Kick-off memo: short-stroke pneumatic cylinder

A builder of bench-top assembly fixtures wants a small single-acting cylinder, made by us under contract and sold under its own name. Its customers clamp, press, lift and eject small parts. Volume is 8,000 a year.

**Performance**
- 6 mm bore and 5 mm stroke, tolerance +0.5/0: never short.
- Net push at full stroke: 13 N at 6 bar, 18 N at 8 bar. The bare rod must complete its stroke at 2.5 bar. Proof pressure is 12 bar.
- Payload 0.7 kg, pushed or lifted along the rod.
- Exhausting the port is the machine's stop. The rod must then return unaided, even with the payload hanging from the tip of a level rod.
- Up to 500 mm/s with a bare rod. With the payload, the machine's flow control holds about 100 mm/s.
- Rod tip within 0.2 mm of centre, either way.
- Ten million strokes with the load guided by the machine.

**Fit**
- At most 15 mm wide, 16 mm high and 26 mm long with the rod in; at most 10 g.
- Existing fixture plates take two M2.5 cap screws, put in from the rod side, 7 mm apart. The rod's axis lies midway between them, 6 mm from the line joining them.
- The air fitting has an M3 stud 3 mm long and a face seal that needs a 5 mm flat. Tools screw onto a male M3 thread and are tightened against a 2.5 mm spanner.

**Environment**
Indoors, -20 to 80 °C, filtered air. The customer's plants allow no copper alloys and no PTFE.

**Money and making**
Factory cost should be under €9, with no more than €20,000 of tooling. We are a small precision machining and moulding shop. One person assembles at a bench with a hand press, and we have no room for adhesives to cure. The fixture builder wants to open the cylinder for service without unscrewing it from the plate.

**Design reasoning**

**Sharing 17 newtons**

The bore is given, so the force is too. The piston area is π × 6²/4 = 28.3 mm², which makes 17.0 N at 6 bar, 22.6 N at 8 bar and 7.1 N at 2.5 bar. A net push of 13 N leaves 4.0 N for whatever returns the rod, and for friction. That return force must also overcome the drag of a 0.7 kg load, 6.9 N, hanging from the tip of a level rod. These two demands pull against each other, so I settle the rod's guidance first.

The simplest guide is one long bore in the front cover. Stretched to the brief's 26 mm of length, it could be about 8.6 mm long. With the rod out, the tip is 12.35 mm in front of the guide, and the guide's two ends carry 17 and 10 N. At a friction of 0.15 that drags 4.0 N, which is all that the force budget leaves, before the seal takes its share.

So I add a second support at the very back of the piston, and set the two as far apart as the length allows. A 16 mm body with the rod running directly in an aluminium cover leaves only 8.95 mm between them with the rod out. It needs a 4.4 N spring, and the push is then 17.0 - 4.4 = 12.6 N, which is too little. I make the body 18.8 mm long and both supports of acetal.

From the middle of the piston's band to the front of the guide is now 16.85 mm with the rod in and 11.75 mm with it out. Extended, the band bears 6.9 × 12.35/11.75 = 7.3 N and the guide 14.2 N. Greased, at 0.1 for acetal, they drag 2.1 N. I estimate 0.3 N more for the seal.

A 2.6 N spring would just manage 2.4 N, but not 2.8 N if the band runs at 0.15. I choose 3.0 N, which leaves a push of 17.0 - 3.0 = 14.0 N before seal friction.

The spring is stainless wire of 0.43 mm, 5.7 mm outside, with 10 active coils. Its rate is 70,000 × 0.43⁴/(8 × 5.27³ × 10) = 0.204 N/mm. It is 22.3 mm free, 12.7 mm fitted and 7.6 mm at full stroke, so it gives 2.0 N with the rod in and 3.0 N with it out. At full stroke it is still about 2 mm from solid.

**A block with one open end**

The screws run parallel to the rod, so the body is a block with the bore below them. Their heads need 4.8 mm counterbores at 7 mm pitch, 11.8 mm in all, and a 13 mm width leaves 0.6 mm outside each. The body is 14 mm high and 18.8 mm long, with a slightly convex underside.

A through bore would be easier to hone, but it needs a rear cover. If that were held like the front one, it would take the cylinder past the 26 mm length and add a joint that must hold 12 bar. I make the bore blind instead, with a 0.8 mm end wall. Over the 6.8 mm undercut at the floor, 1.2 MPa stresses that wall to 0.75 × 1.2 × 3.4²/0.8² = 16 MPa, which is little for 6063-T6. The undercut gives the hone its run-out and leads air round the piston.

Cost decides the stock. Extruded profile arrives with its long sides finished, while bar would need them milled on 8,000 bodies. We saw, face, drill, bore and hone it, then hard anodise it with the cover's seat masked.

The port can only go on the screw side. The fitting needs 3.5 mm of thread and a 4.3 mm drilling. Even at the brief's full width, a side wall is 7.5 - 3 = 4.5 mm thick, which would leave 0.2 mm, and under the bore the height limit leaves only 16 - 9 - 3 = 4 mm. On the screw side there are 6 mm. The price is a wall of only 0.55 mm between the port thread and each screw hole.

The port's centre is 3 mm from the rear face, while the seal's edge rests at 2.45 mm. A drilling straight down the port's centre would therefore open in front of that edge. The 0.7 mm inlet slants back 22 degrees and enters the bore about 0.6 mm behind that edge. A 1 mm vent at 11.3 mm lets the front chamber breathe, so the rod needs no seal and adds no seal drag.

**The piston unit**

Rod and piston are turned as one piece from 303 stainless steel. A separate piston would save swarf but add a joint that could leak. The shank is ground to 2.95 mm. The hanging load bends it at the guide's mouth by 6.9 × 12.35 = 85 N·mm, or 34 MPa.

The piston is 2.75 mm long. A 4 mm hub carries the band and the seal, and a 5.7 mm disc backs the seal and seats the spring. The disc clears the bore by 0.15 mm all round, so the piston's steel stays off the bore.

The seal is a nitrile U-cup with its lips to the rear. Pressure comes from one side only, so the lips need just 0.1 mm of preload and the air does the rest. An O-ring would need a permanent squeeze, and the return spring has little to spare.

The guide band is a split acetal ring, moulded, with a rib that snaps into the hub. Its 0.6 mm gap passes air to the seal.

Two moulded TPU buffers stop the travel. The rear one is a plug that snaps into a socket in the piston and stands 0.4 mm proud. The front one is a 1 mm ring that snaps into a groove of the rod and also centres the spring. Neither needs glue.

**Closing the front**

The cover is turned from 6061-T6 and hard anodised. The rod runs in an acetal bush, since a bronze or PTFE-lined one is barred. Directly in the cover it would run at 0.15, and the drag with the seal's would be 3.2 N, more than the spring gives. The bush is turned too, so it needs no mould. Its wall in the cover is only 0.4 mm thick, so heat hardly changes its bore, which is made 0.02 mm wide because pressing closes it. A flange under the retaining ring keeps the bush in place even if its light press fit relaxes.

The cover's 8.02 mm rim is pressed into an 8 mm seat, down to a step. A bought 8 mm retaining ring backs the press fit against the blow of each outward stroke. I choose a light type whose lugs reach in only to 5 mm across, so the bush's 4.3 mm collar can pass through and lengthen the guide.

The lengths add up as follows: 0.8 wall, 0.4 buffer, 2.75 piston, 1 buffer, 5.1 travel, 4.5 sleeve, 2.6 rim, 0.5 flange, 0.15 gap, 0.4 ring and 0.6 margin make 18.8 mm. The rod projects 7 mm, with its spanner flats just outside the body. I set the travel at 5.1 mm because the stroke may be long but never short.

**Putting it together**

The rear buffer, seal, guide band and front buffer go onto the rod. The greased unit enters the body through a thin sleeve, which protects the lips. The spring follows, then the cover and after it the bush under the hand press, then the ring. For service the ring comes out and the cover, with its bush, is drawn by the rod, with a nut and a spacer tube, while the body stays on its plate. One air hose is the only connection.

**Check against the brief**

- Bore and stroke: 6 mm, and 5.1 mm nominal. I estimate 5.01 to 5.27 mm with scatter and buffer squeeze; to be tested.
- Push: not shown yet, as the small margin at 6 bar rests on a guessed friction. The spring's 3.0 N and the seal's 0.3 N leave 13.7 N at 6 bar and 19.3 N at 8 bar. Pressure on the lips adds friction: if it lays 0.45 mm of lip on the greased bore at 0.1, it costs 0.6 × π × 6 × 0.45 × 0.1 = 0.5 N at 6 bar and 0.7 N at 8 bar, which leaves 13.2 and 18.6 N. Above a friction of about 0.13, or with a spring 0.3 N too strong, the first would be short, and the lip would have to bear on less of the bore. Before release the push must be measured against 13 and 18 N, with the pressure on the lips.
- Full stroke at 2.5 bar: met for the bare rod, with 7.1 N against 3.0 N of spring and 0.3 N of seal.
- Proof pressure: met at the end wall, 16 MPa against a yield of about 170 MPa; tightness to be tested.
- Payload along the rod: met at 6 bar, 6.9 N against about 13.2 N.
- Return with the load hanging: 2.4 N of drag against 3.0 N extended, and 1.6 N against 2.0 N retracted. It holds only while greased, and a dry rod would stick. To be tested. Because this return is the machine's stop, a run of the cylinder with the load hanging must also show before release after how many strokes the rod first sticks, and greasing at service must come well before that.
- Speed: at 500 mm/s the inlet passes 28.3 × 500/0.385 mm², about 37 m/s, which is moderate. Speed and buffer life are to be tested.
- Tip: met at nominal sizes only, with 0.12 mm of play either way when extended, against 0.2 mm, since the bush's collar lies outside the press fit and stays 0.02 mm wide; the size tolerances and the run-out of the cover and its bush to the bore add to it and are to be checked.
- Ten million strokes: to be tested. The spring reaches about 570 MPa in shear. At 820 MPa, which the 4.4 N spring would reach, I estimate only a few percent of fatigue margin; here it is more than 40%.
- Size and mass: met, 13 × 14 × 25.8 mm against 15 × 16 × 26 mm, and 8.9 g against 10 g, with the spring counted as a solid tube, of which the body is 2.35 cm³ × 2.7 = 6.3 g.
- Screws, port, rod thread and spanner: met, with 2.9 mm holes 7 mm apart and 6 mm above the rod's axis, 3.5 mm of M3 thread for the 3 mm stud, 3 mm from the port's centre to the rear face where the 5 mm flat needs 2.5 mm, a male M3 rod end and flats of 2.5 mm.
- Temperature: materials chosen for it; to be tested at both ends.
- No copper alloys or PTFE: met by the pieces, which are aluminium, steel, acetal, nitrile and TPU. The grease is still to be chosen, and must be free of PTFE too.
- Cost and tooling: not costed. The pieces, four moulds and the extrusion die must be priced against €9 and €20,000 before release. The extruded profile, blind bore, missing rod seal and bought ring serve them.
- Bench assembly without adhesive: met, since every joint is snapped or pressed.
- Service on the plate: the ring and cover can be reached there, but the pull that frees the press fit goes through the soft front buffer; to be tested.

Three weak spots remain. Only 0.35 mm of metal separates each counterbore from the ring groove, so the drawing's tolerances must keep the two from meeting. A sideways knock of 50 N on the extended rod brings about 245 MPa, near the yield of soft 303, so the bar must be ordered cold-drawn, with a higher yield. And the spring cannot lift the payload back when the rod points down, 3.0 N against 6.9 N, so there the stop fails. This stays open: the fixture builder must be asked whether to forbid that position or give the load its own return.

design.py (build123d, millimetres) builds the pieces and their assembly, and ends with product, the parts list, where each made piece names the folder of its shop programs. Its other words: bodies: what moves as one, the first standing still; joins: how the copies of a body hold; joints: a tree, each at 0 in the pose drawn; flexible: thin and springy; stops: copies that meet at the end of a range; springs: their two ends; cables: drawn only; order: each copy with the way it comes from, and how far; show: about six seconds of the product at work; stands: false if it is held, hung or bolted down; mounted: what a wall, door or bench holds; yearly: how many are made in a year; spec: the ratings, loads, sizes and flows of such a product; drives: what moves each axis; tools: tool points with their payload.

FILE: design.py
"""Single-acting short-stroke pneumatic cylinder: 6 mm bore, 5 mm stroke, spring return, male rod thread."""

import math

from build123d import *


# Ratings. Places along the bore (_Y) count from the rear face, with the rod retracted.
BORE = 6
STROKE = 5
OVERTRAVEL = 0.1  # the stroke may come out long, but never short
TRAVEL = STROKE + OVERTRAVEL  # from buffer to buffer
THREAD, PITCH = 3, 0.5  # ISO 261 M3, on the port and the rod end
RATED_BAR, HIGHEST_BAR, PROOF_BAR = 6, 8, 12
RATED_PUSH, HIGHEST_PUSH = 13, 18
PAYLOAD_KG = 0.7

# Chamfers on the hidden pieces and seats
MOUTH_CHAMFER, SMALL_CHAMFER = 0.15, 0.1

# Body: an extruded profile with three flat sides and a convex underside
WIDTH, HEIGHT, LENGTH = 13, 14, 18.8  # long, to keep the rod's two supports apart
UNDERSIDE_R = 21
CORNER_R = 0.4
EDGE_BREAK = 0.1
AXIS_Z = 5  # bore axis over the crown of the underside
TOP = HEIGHT - AXIS_Z  # top face over the bore axis

# Mounting holes, for two ISO 4762 M2.5 screws
MOUNT_D, MOUNT_PITCH, MOUNT_RISE = 2.9, 7, 6
COUNTERBORE_D, COUNTERBORE_DEPTH = 4.8, 2.9  # from the rod end
MOUNT_HOLES = [(side * MOUNT_PITCH / 2, MOUNT_RISE) for side in (-1, 1)]

# Air ways
PORT_Y = 3  # takes an M3 fitting with a face seal
PORT_MOUTH_D = THREAD + 0.2
PORT_THREAD_DEPTH, PORT_DRILL_DEPTH = 3.5, 4.3  # for the fitting's 3 mm stud
PORT_DRILL_D = THREAD - PITCH
INLET_D, INLET_Y, INLET_ANGLE, INLET_L = 0.7, 2.15, 22, 2.2  # slants from the port's floor back into the undercut, behind the piston
INLET_START = (0, INLET_Y, TOP - PORT_DRILL_DEPTH)
INLET_WAY = (0, -math.sin(math.radians(INLET_ANGLE)), -math.cos(math.radians(INLET_ANGLE)))
VENT_D, VENT_Y = 1, 11.3

# Light retaining ring of the pattern of ANSI B27.7M 3BM1-8, whose low lugs clear the guide bush's collar, and its groove
SEAT_D = 8
RING_T, RING_LUG, RING_HOLE_D, RING_GAP_ANGLE = 0.4, 1.7, 0.8, 40
RING_WIDEST, RING_NARROWEST = 0.85, 0.45
RING_GROOVE_D, RING_GROOVE_W, RING_MARGIN = 8.4, 0.5, 0.6
RING_Y = LENGTH - RING_MARGIN - RING_T
RING_GROOVE_Y = LENGTH - RING_MARGIN - RING_GROOVE_W

# Blind bore, honed to Rz 4, and widened at the vent so that the seal's lip passes unharmed
END_WALL = 0.8
UNDERCUT_D, UNDERCUT_W = 6.8, 0.7  # the hone's run-out, which also leads the air round the piston
BORE_END_Y = 10.1
RELIEF_D, LEAD_IN_ANGLE = 6.6, 20
RELIEF_Y = BORE_END_Y + (RELIEF_D - BORE) / 2 / math.tan(math.radians(LEAD_IN_ANGLE))

# Rear buffer: a plug that fills a socket in the piston, which its hole vents; its bead snaps into a groove at the socket's floor
SOCKET_D, SOCKET_DEPTH = 2.5, 1.6
PLUG_D, PLUG_HOLE_D, PLUG_LEAD_IN = SOCKET_D + 0.05, 1, 0.2
BEAD_D, BEAD_W = 2.9, 0.4
BEAD_GROOVE_D, BEAD_GROOVE_W = BEAD_D + 0.1, BEAD_W + 0.1
PLUG_PROUD = 0.4
PLUG_L = PLUG_PROUD + SOCKET_DEPTH

# Guide band: a split acetal ring at the piston's very back, as far from the rod guide as it can lie; its gap lets the air on to the seal
BAND_D, BAND_L, BAND_GAP = BORE - 0.1, 1, 0.6
RIB_D, RIB_W = 3.6, 0.5  # the rib inside it snaps into the piston and bears on the groove's floor
RIB_START = (BAND_L - RIB_W) / 2
RIB_GROOVE_W = RIB_W + 0.05

# Piston, in one piece with the rod, so that no joint lets air past the seal; no steel touches the bore
PISTON_Y = END_WALL + PLUG_PROUD
HUB_D = 4  # carries the band and the seal
HUB_END_D = RIB_D - 0.1  # the hub's chamfer starts inside the band's rib, and spreads it
BAND_HOLE_D = HUB_D + 0.1
SEAL_ROOM = 1.35
HUB_L = BAND_L + SEAL_ROOM
DISC_D, DISC_T = BORE - 0.3, 0.4  # backs the seal and seats the spring
PISTON_L = HUB_L + DISC_T

# Piston seal: a U-cup with its lips to the rear, drawn relaxed
SEAL_L, SEAL_HEEL_D = 1.25, 5.8
LIP_T, LIP_L, LIP_PRELOAD = 0.25, 0.6, 0.1
LIP_BEVEL = 0.15  # sets each sealing edge away from the lip's end, where the mould parts
LIP_ROOT_GAP = 0.3
LIP_INNER_R, LIP_OUTER_R = HUB_D / 2 - LIP_PRELOAD, BORE / 2 + LIP_PRELOAD
SEAL_Y = PISTON_Y + HUB_L - SEAL_L

# Front buffer: a ring that snaps into a groove of the rod, and centres the spring
BUFFER_D, BUFFER_HOLE_D, BUFFER_T = 4.6, 2.4, 1
BUFFER_GROOVE_W = BUFFER_T + 0.1
BUFFER_Y = PISTON_Y + PISTON_L

# Front cover: a rim that is pressed onto the body's step, a pocket for the spring, and the sleeve that stops the piston
COVER_D, RIM_L = SEAT_D + 0.02, 2.6
RIM_LEAD_IN_L, RIM_LEAD_IN_R = 0.4, 0.2
POCKET_D, POCKET_DEPTH = 7, 2.1
SLEEVE_D = 4.6  # centres the spring
GUIDE_D = 3
GREASE_D = GUIDE_D + 0.1  # the sleeve holds grease behind the bush and stays clear of the rod

# Guide bush: acetal, pressed lightly into the cover's rim, drawn as pressed in; the retaining ring keeps its flange
BUSH_SEAT_D = 3.8
BUSH_D, BUSH_L = BUSH_SEAT_D + 0.02, RIM_L - 0.1
FLANGE_D, FLANGE_T = 7.6, 0.5
COLLAR_D, COLLAR_L = 4.3, 1
RING_ROOM = 0.15  # between the seated bush and the retaining ring, so that the flange leaves the whole groove open
SEAT_Y = RING_Y - RING_ROOM - FLANGE_T - RIM_L
BUSH_Y = SEAT_Y + RIM_L
COVER_Y = BUFFER_Y + BUFFER_T + TRAVEL
SLEEVE_L = SEAT_Y - COVER_Y

# Piston rod
PROJECTION = 7
ROD_D = GUIDE_D - 0.05
ROD_END_L = 5.5  # thread and neck
NECK_D, NECK_L = 2.3, 0.9
FLATS_AF, FLATS_L = 2.5, 1.5  # for a 2.5 mm spanner
THREAD_CHAMFER = (THREAD - NECK_D) / 2
ROD_L = LENGTH + PROJECTION - PISTON_Y  # with the piston
SHANK_START, SHANK_END = PISTON_L + BUFFER_GROOVE_W, ROD_L - ROD_END_L

# Return spring, preset: 2.0 N and 370 MPa retracted, 3.0 N and 570 MPa at full stroke, where it is 2 from solid
SPRING_D, SPRING_WIRE, SPRING_COILS, SPRING_FREE = 5.7, 0.43, 10, 22.3
SPRING_Y = PISTON_Y + PISTON_L
SPRING_L = SEAT_Y + POCKET_DEPTH - SPRING_Y

ON_BASE = (Align.CENTER, Align.CENTER, Align.MIN)


def body_profile():
    """The extruded section, about the bore axis."""
    with BuildSketch() as profile:
        with Locations((0, HEIGHT / 2 - AXIS_Z)):
            Rectangle(WIDTH, HEIGHT)
        with Locations((0, UNDERSIDE_R - AXIS_Z)):
            Circle(UNDERSIDE_R, mode=Mode.INTERSECT)
        fillet([v for v in profile.vertices() if abs(v.X) > WIDTH / 4], CORNER_R)
    return profile.sketch


def bore_outline():
    """Radius and place of each corner of the stepped bore, from its mouth to its floor."""
    return [
        (SEAT_D / 2 + MOUTH_CHAMFER, LENGTH),
        (SEAT_D / 2, LENGTH - MOUTH_CHAMFER),
        (SEAT_D / 2, SEAT_Y),
        (RELIEF_D / 2 + MOUTH_CHAMFER, SEAT_Y),
        (RELIEF_D / 2, SEAT_Y - MOUTH_CHAMFER),
        (RELIEF_D / 2, RELIEF_Y),
        (BORE / 2, BORE_END_Y),
        (BORE / 2, END_WALL),
    ]


def make_body():
    """Origin: on the bore axis, in the rear face. The bore runs along +Y."""
    with BuildPart() as body:
        with BuildSketch(Plane.XZ):
            add(body_profile())
        extrude(amount=-LENGTH)
        with Locations(*[Plane((x, LENGTH, z), z_dir=(0, 1, 0)) for x, z in MOUNT_HOLES]):
            CounterBoreHole(MOUNT_D / 2, COUNTERBORE_D / 2, COUNTERBORE_DEPTH)
        ends = body.faces().sort_by(Axis.Y)
        fillet(ends[0].edges() + ends[-1].edges(), EDGE_BREAK)

        with BuildSketch(Plane.XY):  # cylinder bore, undercut, cover seat and ring groove
            Polygon((0, END_WALL), *reversed(bore_outline()), (0, LENGTH), align=None)
            with Locations((0, END_WALL)):
                Rectangle(UNDERCUT_D / 2, UNDERCUT_W, align=Align.MIN)
            with Locations((0, RING_GROOVE_Y)):
                Rectangle(RING_GROOVE_D / 2, RING_GROOVE_W, align=Align.MIN)
        revolve(axis=Axis.Y, mode=Mode.SUBTRACT)

        with Locations((0, PORT_Y, TOP)):  # air port
            CounterSinkHole(THREAD / 2, PORT_MOUTH_D / 2, PORT_THREAD_DEPTH, counter_sink_angle=90)
            Hole(PORT_DRILL_D / 2, PORT_DRILL_DEPTH)
        with BuildSketch(Plane(INLET_START, z_dir=INLET_WAY)):
            Circle(INLET_D / 2)
        extrude(amount=INLET_L, both=True, mode=Mode.SUBTRACT)
        with Locations((0, VENT_Y, TOP)):
            Hole(VENT_D / 2, TOP)
    return body.part


def make_piston_rod():
    """Origin: in the piston's rear face, with the thread toward +Z."""
    with BuildPart() as rod:
        Cylinder(HUB_D / 2, HUB_L, align=ON_BASE)
        end = rod.faces().sort_by(Axis.Z)[0]
        chamfer(end.edges(), (HUB_D - HUB_END_D) / 2, MOUTH_CHAMFER, reference=end)
        with Locations((0, 0, HUB_L)):
            Cylinder(DISC_D / 2, DISC_T, align=ON_BASE)
        with BuildSketch(Plane.XZ):  # the guide band's groove
            with Locations((RIB_D / 2, RIB_START)):
                Rectangle(HUB_D / 2, RIB_GROOVE_W, align=Align.MIN)
        revolve(axis=Axis.Z, mode=Mode.SUBTRACT)

        with BuildSketch(Plane.XZ):  # buffer groove, shank, neck and thread
            Polygon(
                (0, PISTON_L),
                (BUFFER_HOLE_D / 2, PISTON_L),
                (BUFFER_HOLE_D / 2, SHANK_START),
                (ROD_D / 2, SHANK_START),
                (ROD_D / 2, SHANK_END - SMALL_CHAMFER),
                (ROD_D / 2 - SMALL_CHAMFER, SHANK_END),
                (NECK_D / 2, SHANK_END),
                (NECK_D / 2, SHANK_END + NECK_L),
                (THREAD / 2, SHANK_END + NECK_L + THREAD_CHAMFER),
                (THREAD / 2, ROD_L - THREAD_CHAMFER),
                (NECK_D / 2, ROD_L),
                (0, ROD_L),
                align=None,
            )
        revolve(axis=Axis.Z)

        with BuildSketch(Plane.XY.offset(SHANK_END)):  # spanner flats
            Circle(THREAD)
            Rectangle(FLATS_AF, 2 * THREAD, mode=Mode.SUBTRACT)
        extrude(amount=-FLATS_L, mode=Mode.SUBTRACT)

        Cylinder(SOCKET_D / 2, SOCKET_DEPTH, align=ON_BASE, mode=Mode.SUBTRACT)  # the rear buffer's socket
        with Locations((0, 0, SOCKET_DEPTH - BEAD_GROOVE_W)):
            Cylinder(BEAD_GROOVE_D / 2, BEAD_GROOVE_W, align=ON_BASE, mode=Mode.SUBTRACT)
        chamfer(rod.faces().sort_by(Axis.Z)[0].edges().sort_by(SortBy.RADIUS)[0], MOUTH_CHAMFER)
    return rod.part


def make_guide_band():
    """Origin: in an end face; both ends are alike."""
    with BuildPart() as band:
        Cylinder(BAND_D / 2, BAND_L, align=ON_BASE)
        chamfer(band.edges().filter_by(GeomType.CIRCLE), MOUTH_CHAMFER)
        Hole(RIB_D / 2)
        with Locations((0, 0, 0), (0, 0, RIB_START + RIB_W)):
            Cylinder(BAND_HOLE_D / 2, RIB_START, align=ON_BASE, mode=Mode.SUBTRACT)
        Box(BAND_D, BAND_GAP, BAND_L, align=(Align.MAX, Align.CENTER, Align.MIN), mode=Mode.SUBTRACT)
    return band.part


def seal_groove_outline():
    """The open groove between the seal's lips, which the air spreads."""
    middle, inset = (HUB_D + SEAL_HEEL_D) / 4, LIP_BEVEL + LIP_T
    return [(LIP_INNER_R + inset, 0), (LIP_OUTER_R - inset, 0), (middle + LIP_ROOT_GAP / 2, LIP_L), (middle - LIP_ROOT_GAP / 2, LIP_L)]


def make_seal():
    """Origin: in the plane of the lips' ends, with the heel toward +Z."""
    with BuildPart() as seal:
        with BuildSketch(Plane.XZ):
            Polygon(
                (LIP_INNER_R + LIP_BEVEL, 0),
                (LIP_OUTER_R - LIP_BEVEL, 0),
                (LIP_OUTER_R, LIP_BEVEL),
                (SEAL_HEEL_D / 2, LIP_L),
                (SEAL_HEEL_D / 2, SEAL_L),
                (HUB_D / 2, SEAL_L),
                (HUB_D / 2, LIP_L),
                (LIP_INNER_R, LIP_BEVEL),
                align=None,
            )
            Polygon(*seal_groove_outline(), align=None, mode=Mode.SUBTRACT)
        revolve(axis=Axis.Z)
    return seal.part


def make_rear_buffer():
    """Origin: in the face that lands on the end wall, with the socket's end toward +Z."""
    with BuildPart() as buffer:
        Cylinder(PLUG_D / 2, PLUG_L, align=ON_BASE)
        with Locations((0, 0, PLUG_L - BEAD_W)):
            Cylinder(BEAD_D / 2, BEAD_W, align=ON_BASE)
        chamfer(buffer.faces().sort_by(Axis.Z)[-1].edges(), PLUG_LEAD_IN)
        Hole(PLUG_HOLE_D / 2)
    return buffer.part


def make_front_buffer():
    with BuildPart() as buffer:
        with BuildSketch():
            Circle(BUFFER_D / 2)
            Circle(BUFFER_HOLE_D / 2, mode=Mode.SUBTRACT)
        extrude(amount=BUFFER_T)
    return buffer.part


def make_cover():
    """Origin: in the stop face of the sleeve, with the rim toward +Z."""
    with BuildPart() as cover:
        Cylinder(SLEEVE_D / 2, SLEEVE_L, align=ON_BASE)
        with Locations((0, 0, SLEEVE_L)):  # the rim's front edge stays square, behind the bush's flange
            Cone(COVER_D / 2 - RIM_LEAD_IN_R, COVER_D / 2, RIM_LEAD_IN_L, align=ON_BASE)
        with Locations((0, 0, SLEEVE_L + RIM_LEAD_IN_L)):
            Cylinder(COVER_D / 2, RIM_L - RIM_LEAD_IN_L, align=ON_BASE)

        with BuildSketch(Plane.XY.offset(SLEEVE_L)):  # the spring's pocket
            Circle(POCKET_D / 2)
            Circle(SLEEVE_D / 2, mode=Mode.SUBTRACT)
        extrude(amount=POCKET_DEPTH, mode=Mode.SUBTRACT)

        Hole(GREASE_D / 2)
        with Locations((0, 0, SLEEVE_L)):  # the guide bush's seat
            Cylinder(BUSH_SEAT_D / 2, RIM_L, align=ON_BASE, mode=Mode.SUBTRACT)
        ends = cover.faces().sort_by(Axis.Z)
        chamfer(ends[0].edges() + ends[-1].edges().sort_by(SortBy.RADIUS)[:1], SMALL_CHAMFER)
    return cover.part


def make_guide_bush():
    """Origin: in the flange's face that rests on the cover, with the collar toward +Z."""
    with BuildPart() as bush:
        Cylinder(FLANGE_D / 2, FLANGE_T, align=ON_BASE)
        Cylinder(COLLAR_D / 2, FLANGE_T + COLLAR_L, align=ON_BASE)
        with Locations((0, 0, -BUSH_L)):
            Cylinder(BUSH_D / 2, BUSH_L, align=ON_BASE)
        Hole(GUIDE_D / 2)
        ends = bush.faces().sort_by(Axis.Z)
        chamfer(ends[0].edges() + ends[-1].edges(), SMALL_CHAMFER)
    return bush.part


def make_spring():
    with BuildPart() as spring:
        with BuildSketch():
            Circle(SPRING_D / 2)
            Circle(SPRING_D / 2 - SPRING_WIRE, mode=Mode.SUBTRACT)
        extrude(amount=SPRING_L)
    return spring.part


def make_retaining_ring():
    """As sprung into its groove, with the gap toward -Y."""
    outer, lug_r = RING_GROOVE_D / 2, RING_HOLE_D
    eye_r = outer - RING_LUG + lug_r
    eye_angle = RING_GAP_ANGLE / 2 + math.degrees(math.asin(lug_r / eye_r))
    gap_x = SEAT_D * math.tan(math.radians(RING_GAP_ANGLE / 2))
    with BuildPart() as ring:
        with BuildSketch():
            Circle(outer)
            with Locations((0, (RING_NARROWEST - RING_WIDEST) / 2)):  # the ring tapers toward its lugs
                Circle(outer - (RING_WIDEST + RING_NARROWEST) / 2, mode=Mode.SUBTRACT)
            with PolarLocations(eye_r, 2, -90 - eye_angle, 2 * eye_angle, endpoint=True):
                Circle(lug_r)
                Rectangle(RING_LUG, 2 * lug_r, align=(Align.MIN, Align.CENTER))
                Circle(RING_HOLE_D / 2, mode=Mode.SUBTRACT)  # for the pliers
            Circle(outer, mode=Mode.INTERSECT)
            Polygon((0, 0), (-gap_x, -SEAT_D), (gap_x, -SEAT_D), align=None, mode=Mode.SUBTRACT)
        extrude(amount=RING_T)
    return ring.part


def on_axis(y):
    """The place of a round piece whose +Z runs along the bore."""
    return Location((0, y, AXIS_Z), (-90, 0, 0))


if __name__ == "__main__":
    assembly = Compound(children=[
        Location((0, 0, AXIS_Z)) * make_body(),  # Body-1
        on_axis(PISTON_Y) * make_piston_rod(),  # Piston rod-1
        on_axis(PISTON_Y) * make_guide_band(),  # Guide band-1
        on_axis(SEAL_Y) * make_seal(),  # Piston seal-1
        on_axis(END_WALL) * make_rear_buffer(),  # Rear buffer-1
        on_axis(BUFFER_Y) * make_front_buffer(),  # Front buffer-1
        on_axis(SPRING_Y) * make_spring(),  # Return spring-1
        on_axis(COVER_Y) * make_cover(),  # Front cover-1
        on_axis(BUSH_Y) * make_guide_bush(),  # Guide bush-1
        on_axis(RING_Y) * make_retaining_ring(),  # Retaining ring-1
    ])

FRONT, REAR = [0, 1, 0], [0, -1, 0]
ROD_TIP = [0, LENGTH + PROJECTION, AXIS_Z]

product = {
    "name": "Single-acting short-stroke pneumatic cylinder, 6 mm bore, 5 mm stroke",
    "yearly": 8000,
    "pieces": {
        "Body": {"folder": "body", "material": "aluminium 6063-T6", "finish": "anodised aluminium"},
        "Piston rod": {"folder": "piston_rod", "material": "stainless steel 303", "finish": "stainless steel"},
        "Guide band": {"folder": "guide_band", "material": "acetal (POM)", "finish": "white plastic"},
        "Piston seal": {"folder": "piston_seal", "material": "rubber NBR", "finish": "black rubber"},
        "Rear buffer": {"folder": "rear_buffer", "material": "TPU", "finish": "#d9b45a plastic"},
        "Front buffer": {"folder": "front_buffer", "material": "TPU", "finish": "#d9b45a plastic"},
        "Return spring": {"folder": "return_spring", "material": "stainless steel 304", "finish": "stainless steel"},
        "Front cover": {"folder": "front_cover", "material": "aluminium 6061-T6", "finish": "anodised aluminium"},
        "Guide bush": {"folder": "guide_bush", "material": "acetal (POM)", "finish": "white plastic"},
        "Retaining ring": {"bought": "bore circlip ANSI B27.7M 3BM1-8, 8 x 0.4, groove 8.4 x 0.5", "material": "spring steel",
                           "finish": "blackened spring steel", "grams": 0.05, "flexible": True},
    },
    "bodies": {
        "barrel": ["Body-1", "Front cover-1", "Guide bush-1", "Retaining ring-1", "Return spring-1"],
        "seal": ["Piston seal-1"],
        "rod": ["Piston rod-1", "Guide band-1", "Rear buffer-1", "Front buffer-1"],
    },
    "joins": [
        ["Rear buffer-1", "Piston rod-1", "snap"],
        ["Guide band-1", "Piston rod-1", "snap"],
        ["Front buffer-1", "Piston rod-1", "snap"],
        ["Front cover-1", "Body-1", "press"],
        ["Guide bush-1", "Front cover-1", "press"],
        ["Retaining ring-1", "Body-1", "snap"],
    ],
    "joints": [
        {"name": "stroke", "type": "slide", "on": "barrel", "moves": "seal", "at": [0, SEAL_Y, AXIS_Z], "axis": FRONT, "range": [0, TRAVEL]},
        {"name": "spin", "type": "hinge", "on": "seal", "moves": "rod", "at": [0, SEAL_Y, AXIS_Z], "axis": FRONT},
    ],
    "stops": [
        {"joint": "stroke", "at": 0, "between": ["Rear buffer-1", "Body-1"]},
        {"joint": "stroke", "at": TRAVEL, "between": ["Front buffer-1", "Front cover-1"]},
    ],
    "springs": [{"copy": "Return spring-1", "from": ["rod", [0, SPRING_Y, AXIS_Z]], "to": ["barrel", [0, SPRING_Y + SPRING_L, AXIS_Z]]}],
    "drives": [{"joint": "stroke", "by": ["Body-1", "Piston seal-1"], "rated": RATED_PUSH, "peak": HIGHEST_PUSH, "speed": 500, "brake": False}],
    "tools": [{"on": "Piston rod-1", "at": ROD_TIP, "payload_kg": PAYLOAD_KG}],
    # Supply: compressed air at 2.5 to 8 bar, 0.14 cm3 a stroke, from the machine's 3/2 valve to the M3 port and through the inlet to the piston.
    # Exhausting the port is the stop function: the spring retracts the rod. There are no electrics, sensors or cables.
    "cables": [],
    "order": [
        {"put": ["Body-1"]},
        {"group": "piston unit", "steps": [
            {"put": ["Piston rod-1"]},
            {"put": ["Rear buffer-1"], "from": REAR, "travel": 4},
            {"put": ["Piston seal-1"], "from": REAR, "travel": 5},
            {"put": ["Guide band-1"], "from": REAR, "travel": 4},
            {"put": ["Front buffer-1"], "from": FRONT, "travel": 23},
        ]},
        {"put": ["@piston unit"], "from": FRONT, "travel": 21},  # greased, through a thin fitting sleeve
        {"put": ["Return spring-1"], "from": FRONT, "travel": 23},
        {"put": ["Front cover-1"], "from": FRONT, "travel": 17},
        {"put": ["Guide bush-1"], "from": FRONT, "travel": 13},
        {"put": ["Retaining ring-1"], "from": FRONT, "travel": 10},
    ],
    "show": [
        {"move": {"stroke": TRAVEL}, "seconds": 1.2},  # set-up: the rod runs out and is turned by its flats
        {"move": {"spin": 180}, "seconds": 1},
        {"move": {"stroke": 0}, "seconds": 1},
        *2 * [
            {"move": {"stroke": TRAVEL}, "seconds": 0.4},  # air on: clamp
            {"move": {"stroke": TRAVEL}, "seconds": 0.4},  # hold
            {"move": {"stroke": 0}, "seconds": 0.6},  # exhaust: the spring returns the rod
        ],
    ],
    "stands": False,
    "mounted": ["Body-1"],
    "spec": {
        "size": [WIDTH, LENGTH + PROJECTION, HEIGHT],
        "grams": 8.9,
        "mates": [["Body-1", "M3"], ["Body-1", f"holes {MOUNT_PITCH}"], ["Piston rod-1", "M3"]],
        "work": [{"drive": "stroke", "by": "fluid", "out": "stroke", "travel": STROKE, "newtons": RATED_PUSH,
                  "rated": round(RATED_BAR / 10 * math.pi * BORE**2 / 4)}],
        "loads": [
            {"in": "Body-1", "bar": PROOF_BAR},
            {"on": "Piston rod-1", "newtons": HIGHEST_PUSH, "way": REAR, "at": ROD_TIP},
            # The worst side load: the whole payload hangs on the level rod. At full stroke the band then bears 7 N and the guide 14 N,
            # and greased (0.1) they drag 2.1 N against the spring's 3.0; for a long life the machine guides the load.
            {"on": "Piston rod-1", "newtons": round(PAYLOAD_KG * 9.81), "way": [0, 0, -1], "at": ROD_TIP},
        ],
        "flows": [  # port to the room behind the piston; vent to the spring's room
            {"of": "air", "bar": HIGHEST_BAR, "in": [0, PORT_Y, HEIGHT - 1], "out": [0, END_WALL + UNDERCUT_W / 2, AXIS_Z - BORE / 2], "bore": INLET_D},
            {"of": "air", "bar": 0, "in": [0, VENT_Y, HEIGHT - 1], "out": [0, BORE_END_Y, AXIS_Z + (ROD_D + SLEEVE_D) / 4], "bore": VENT_D},
        ],
    },
}
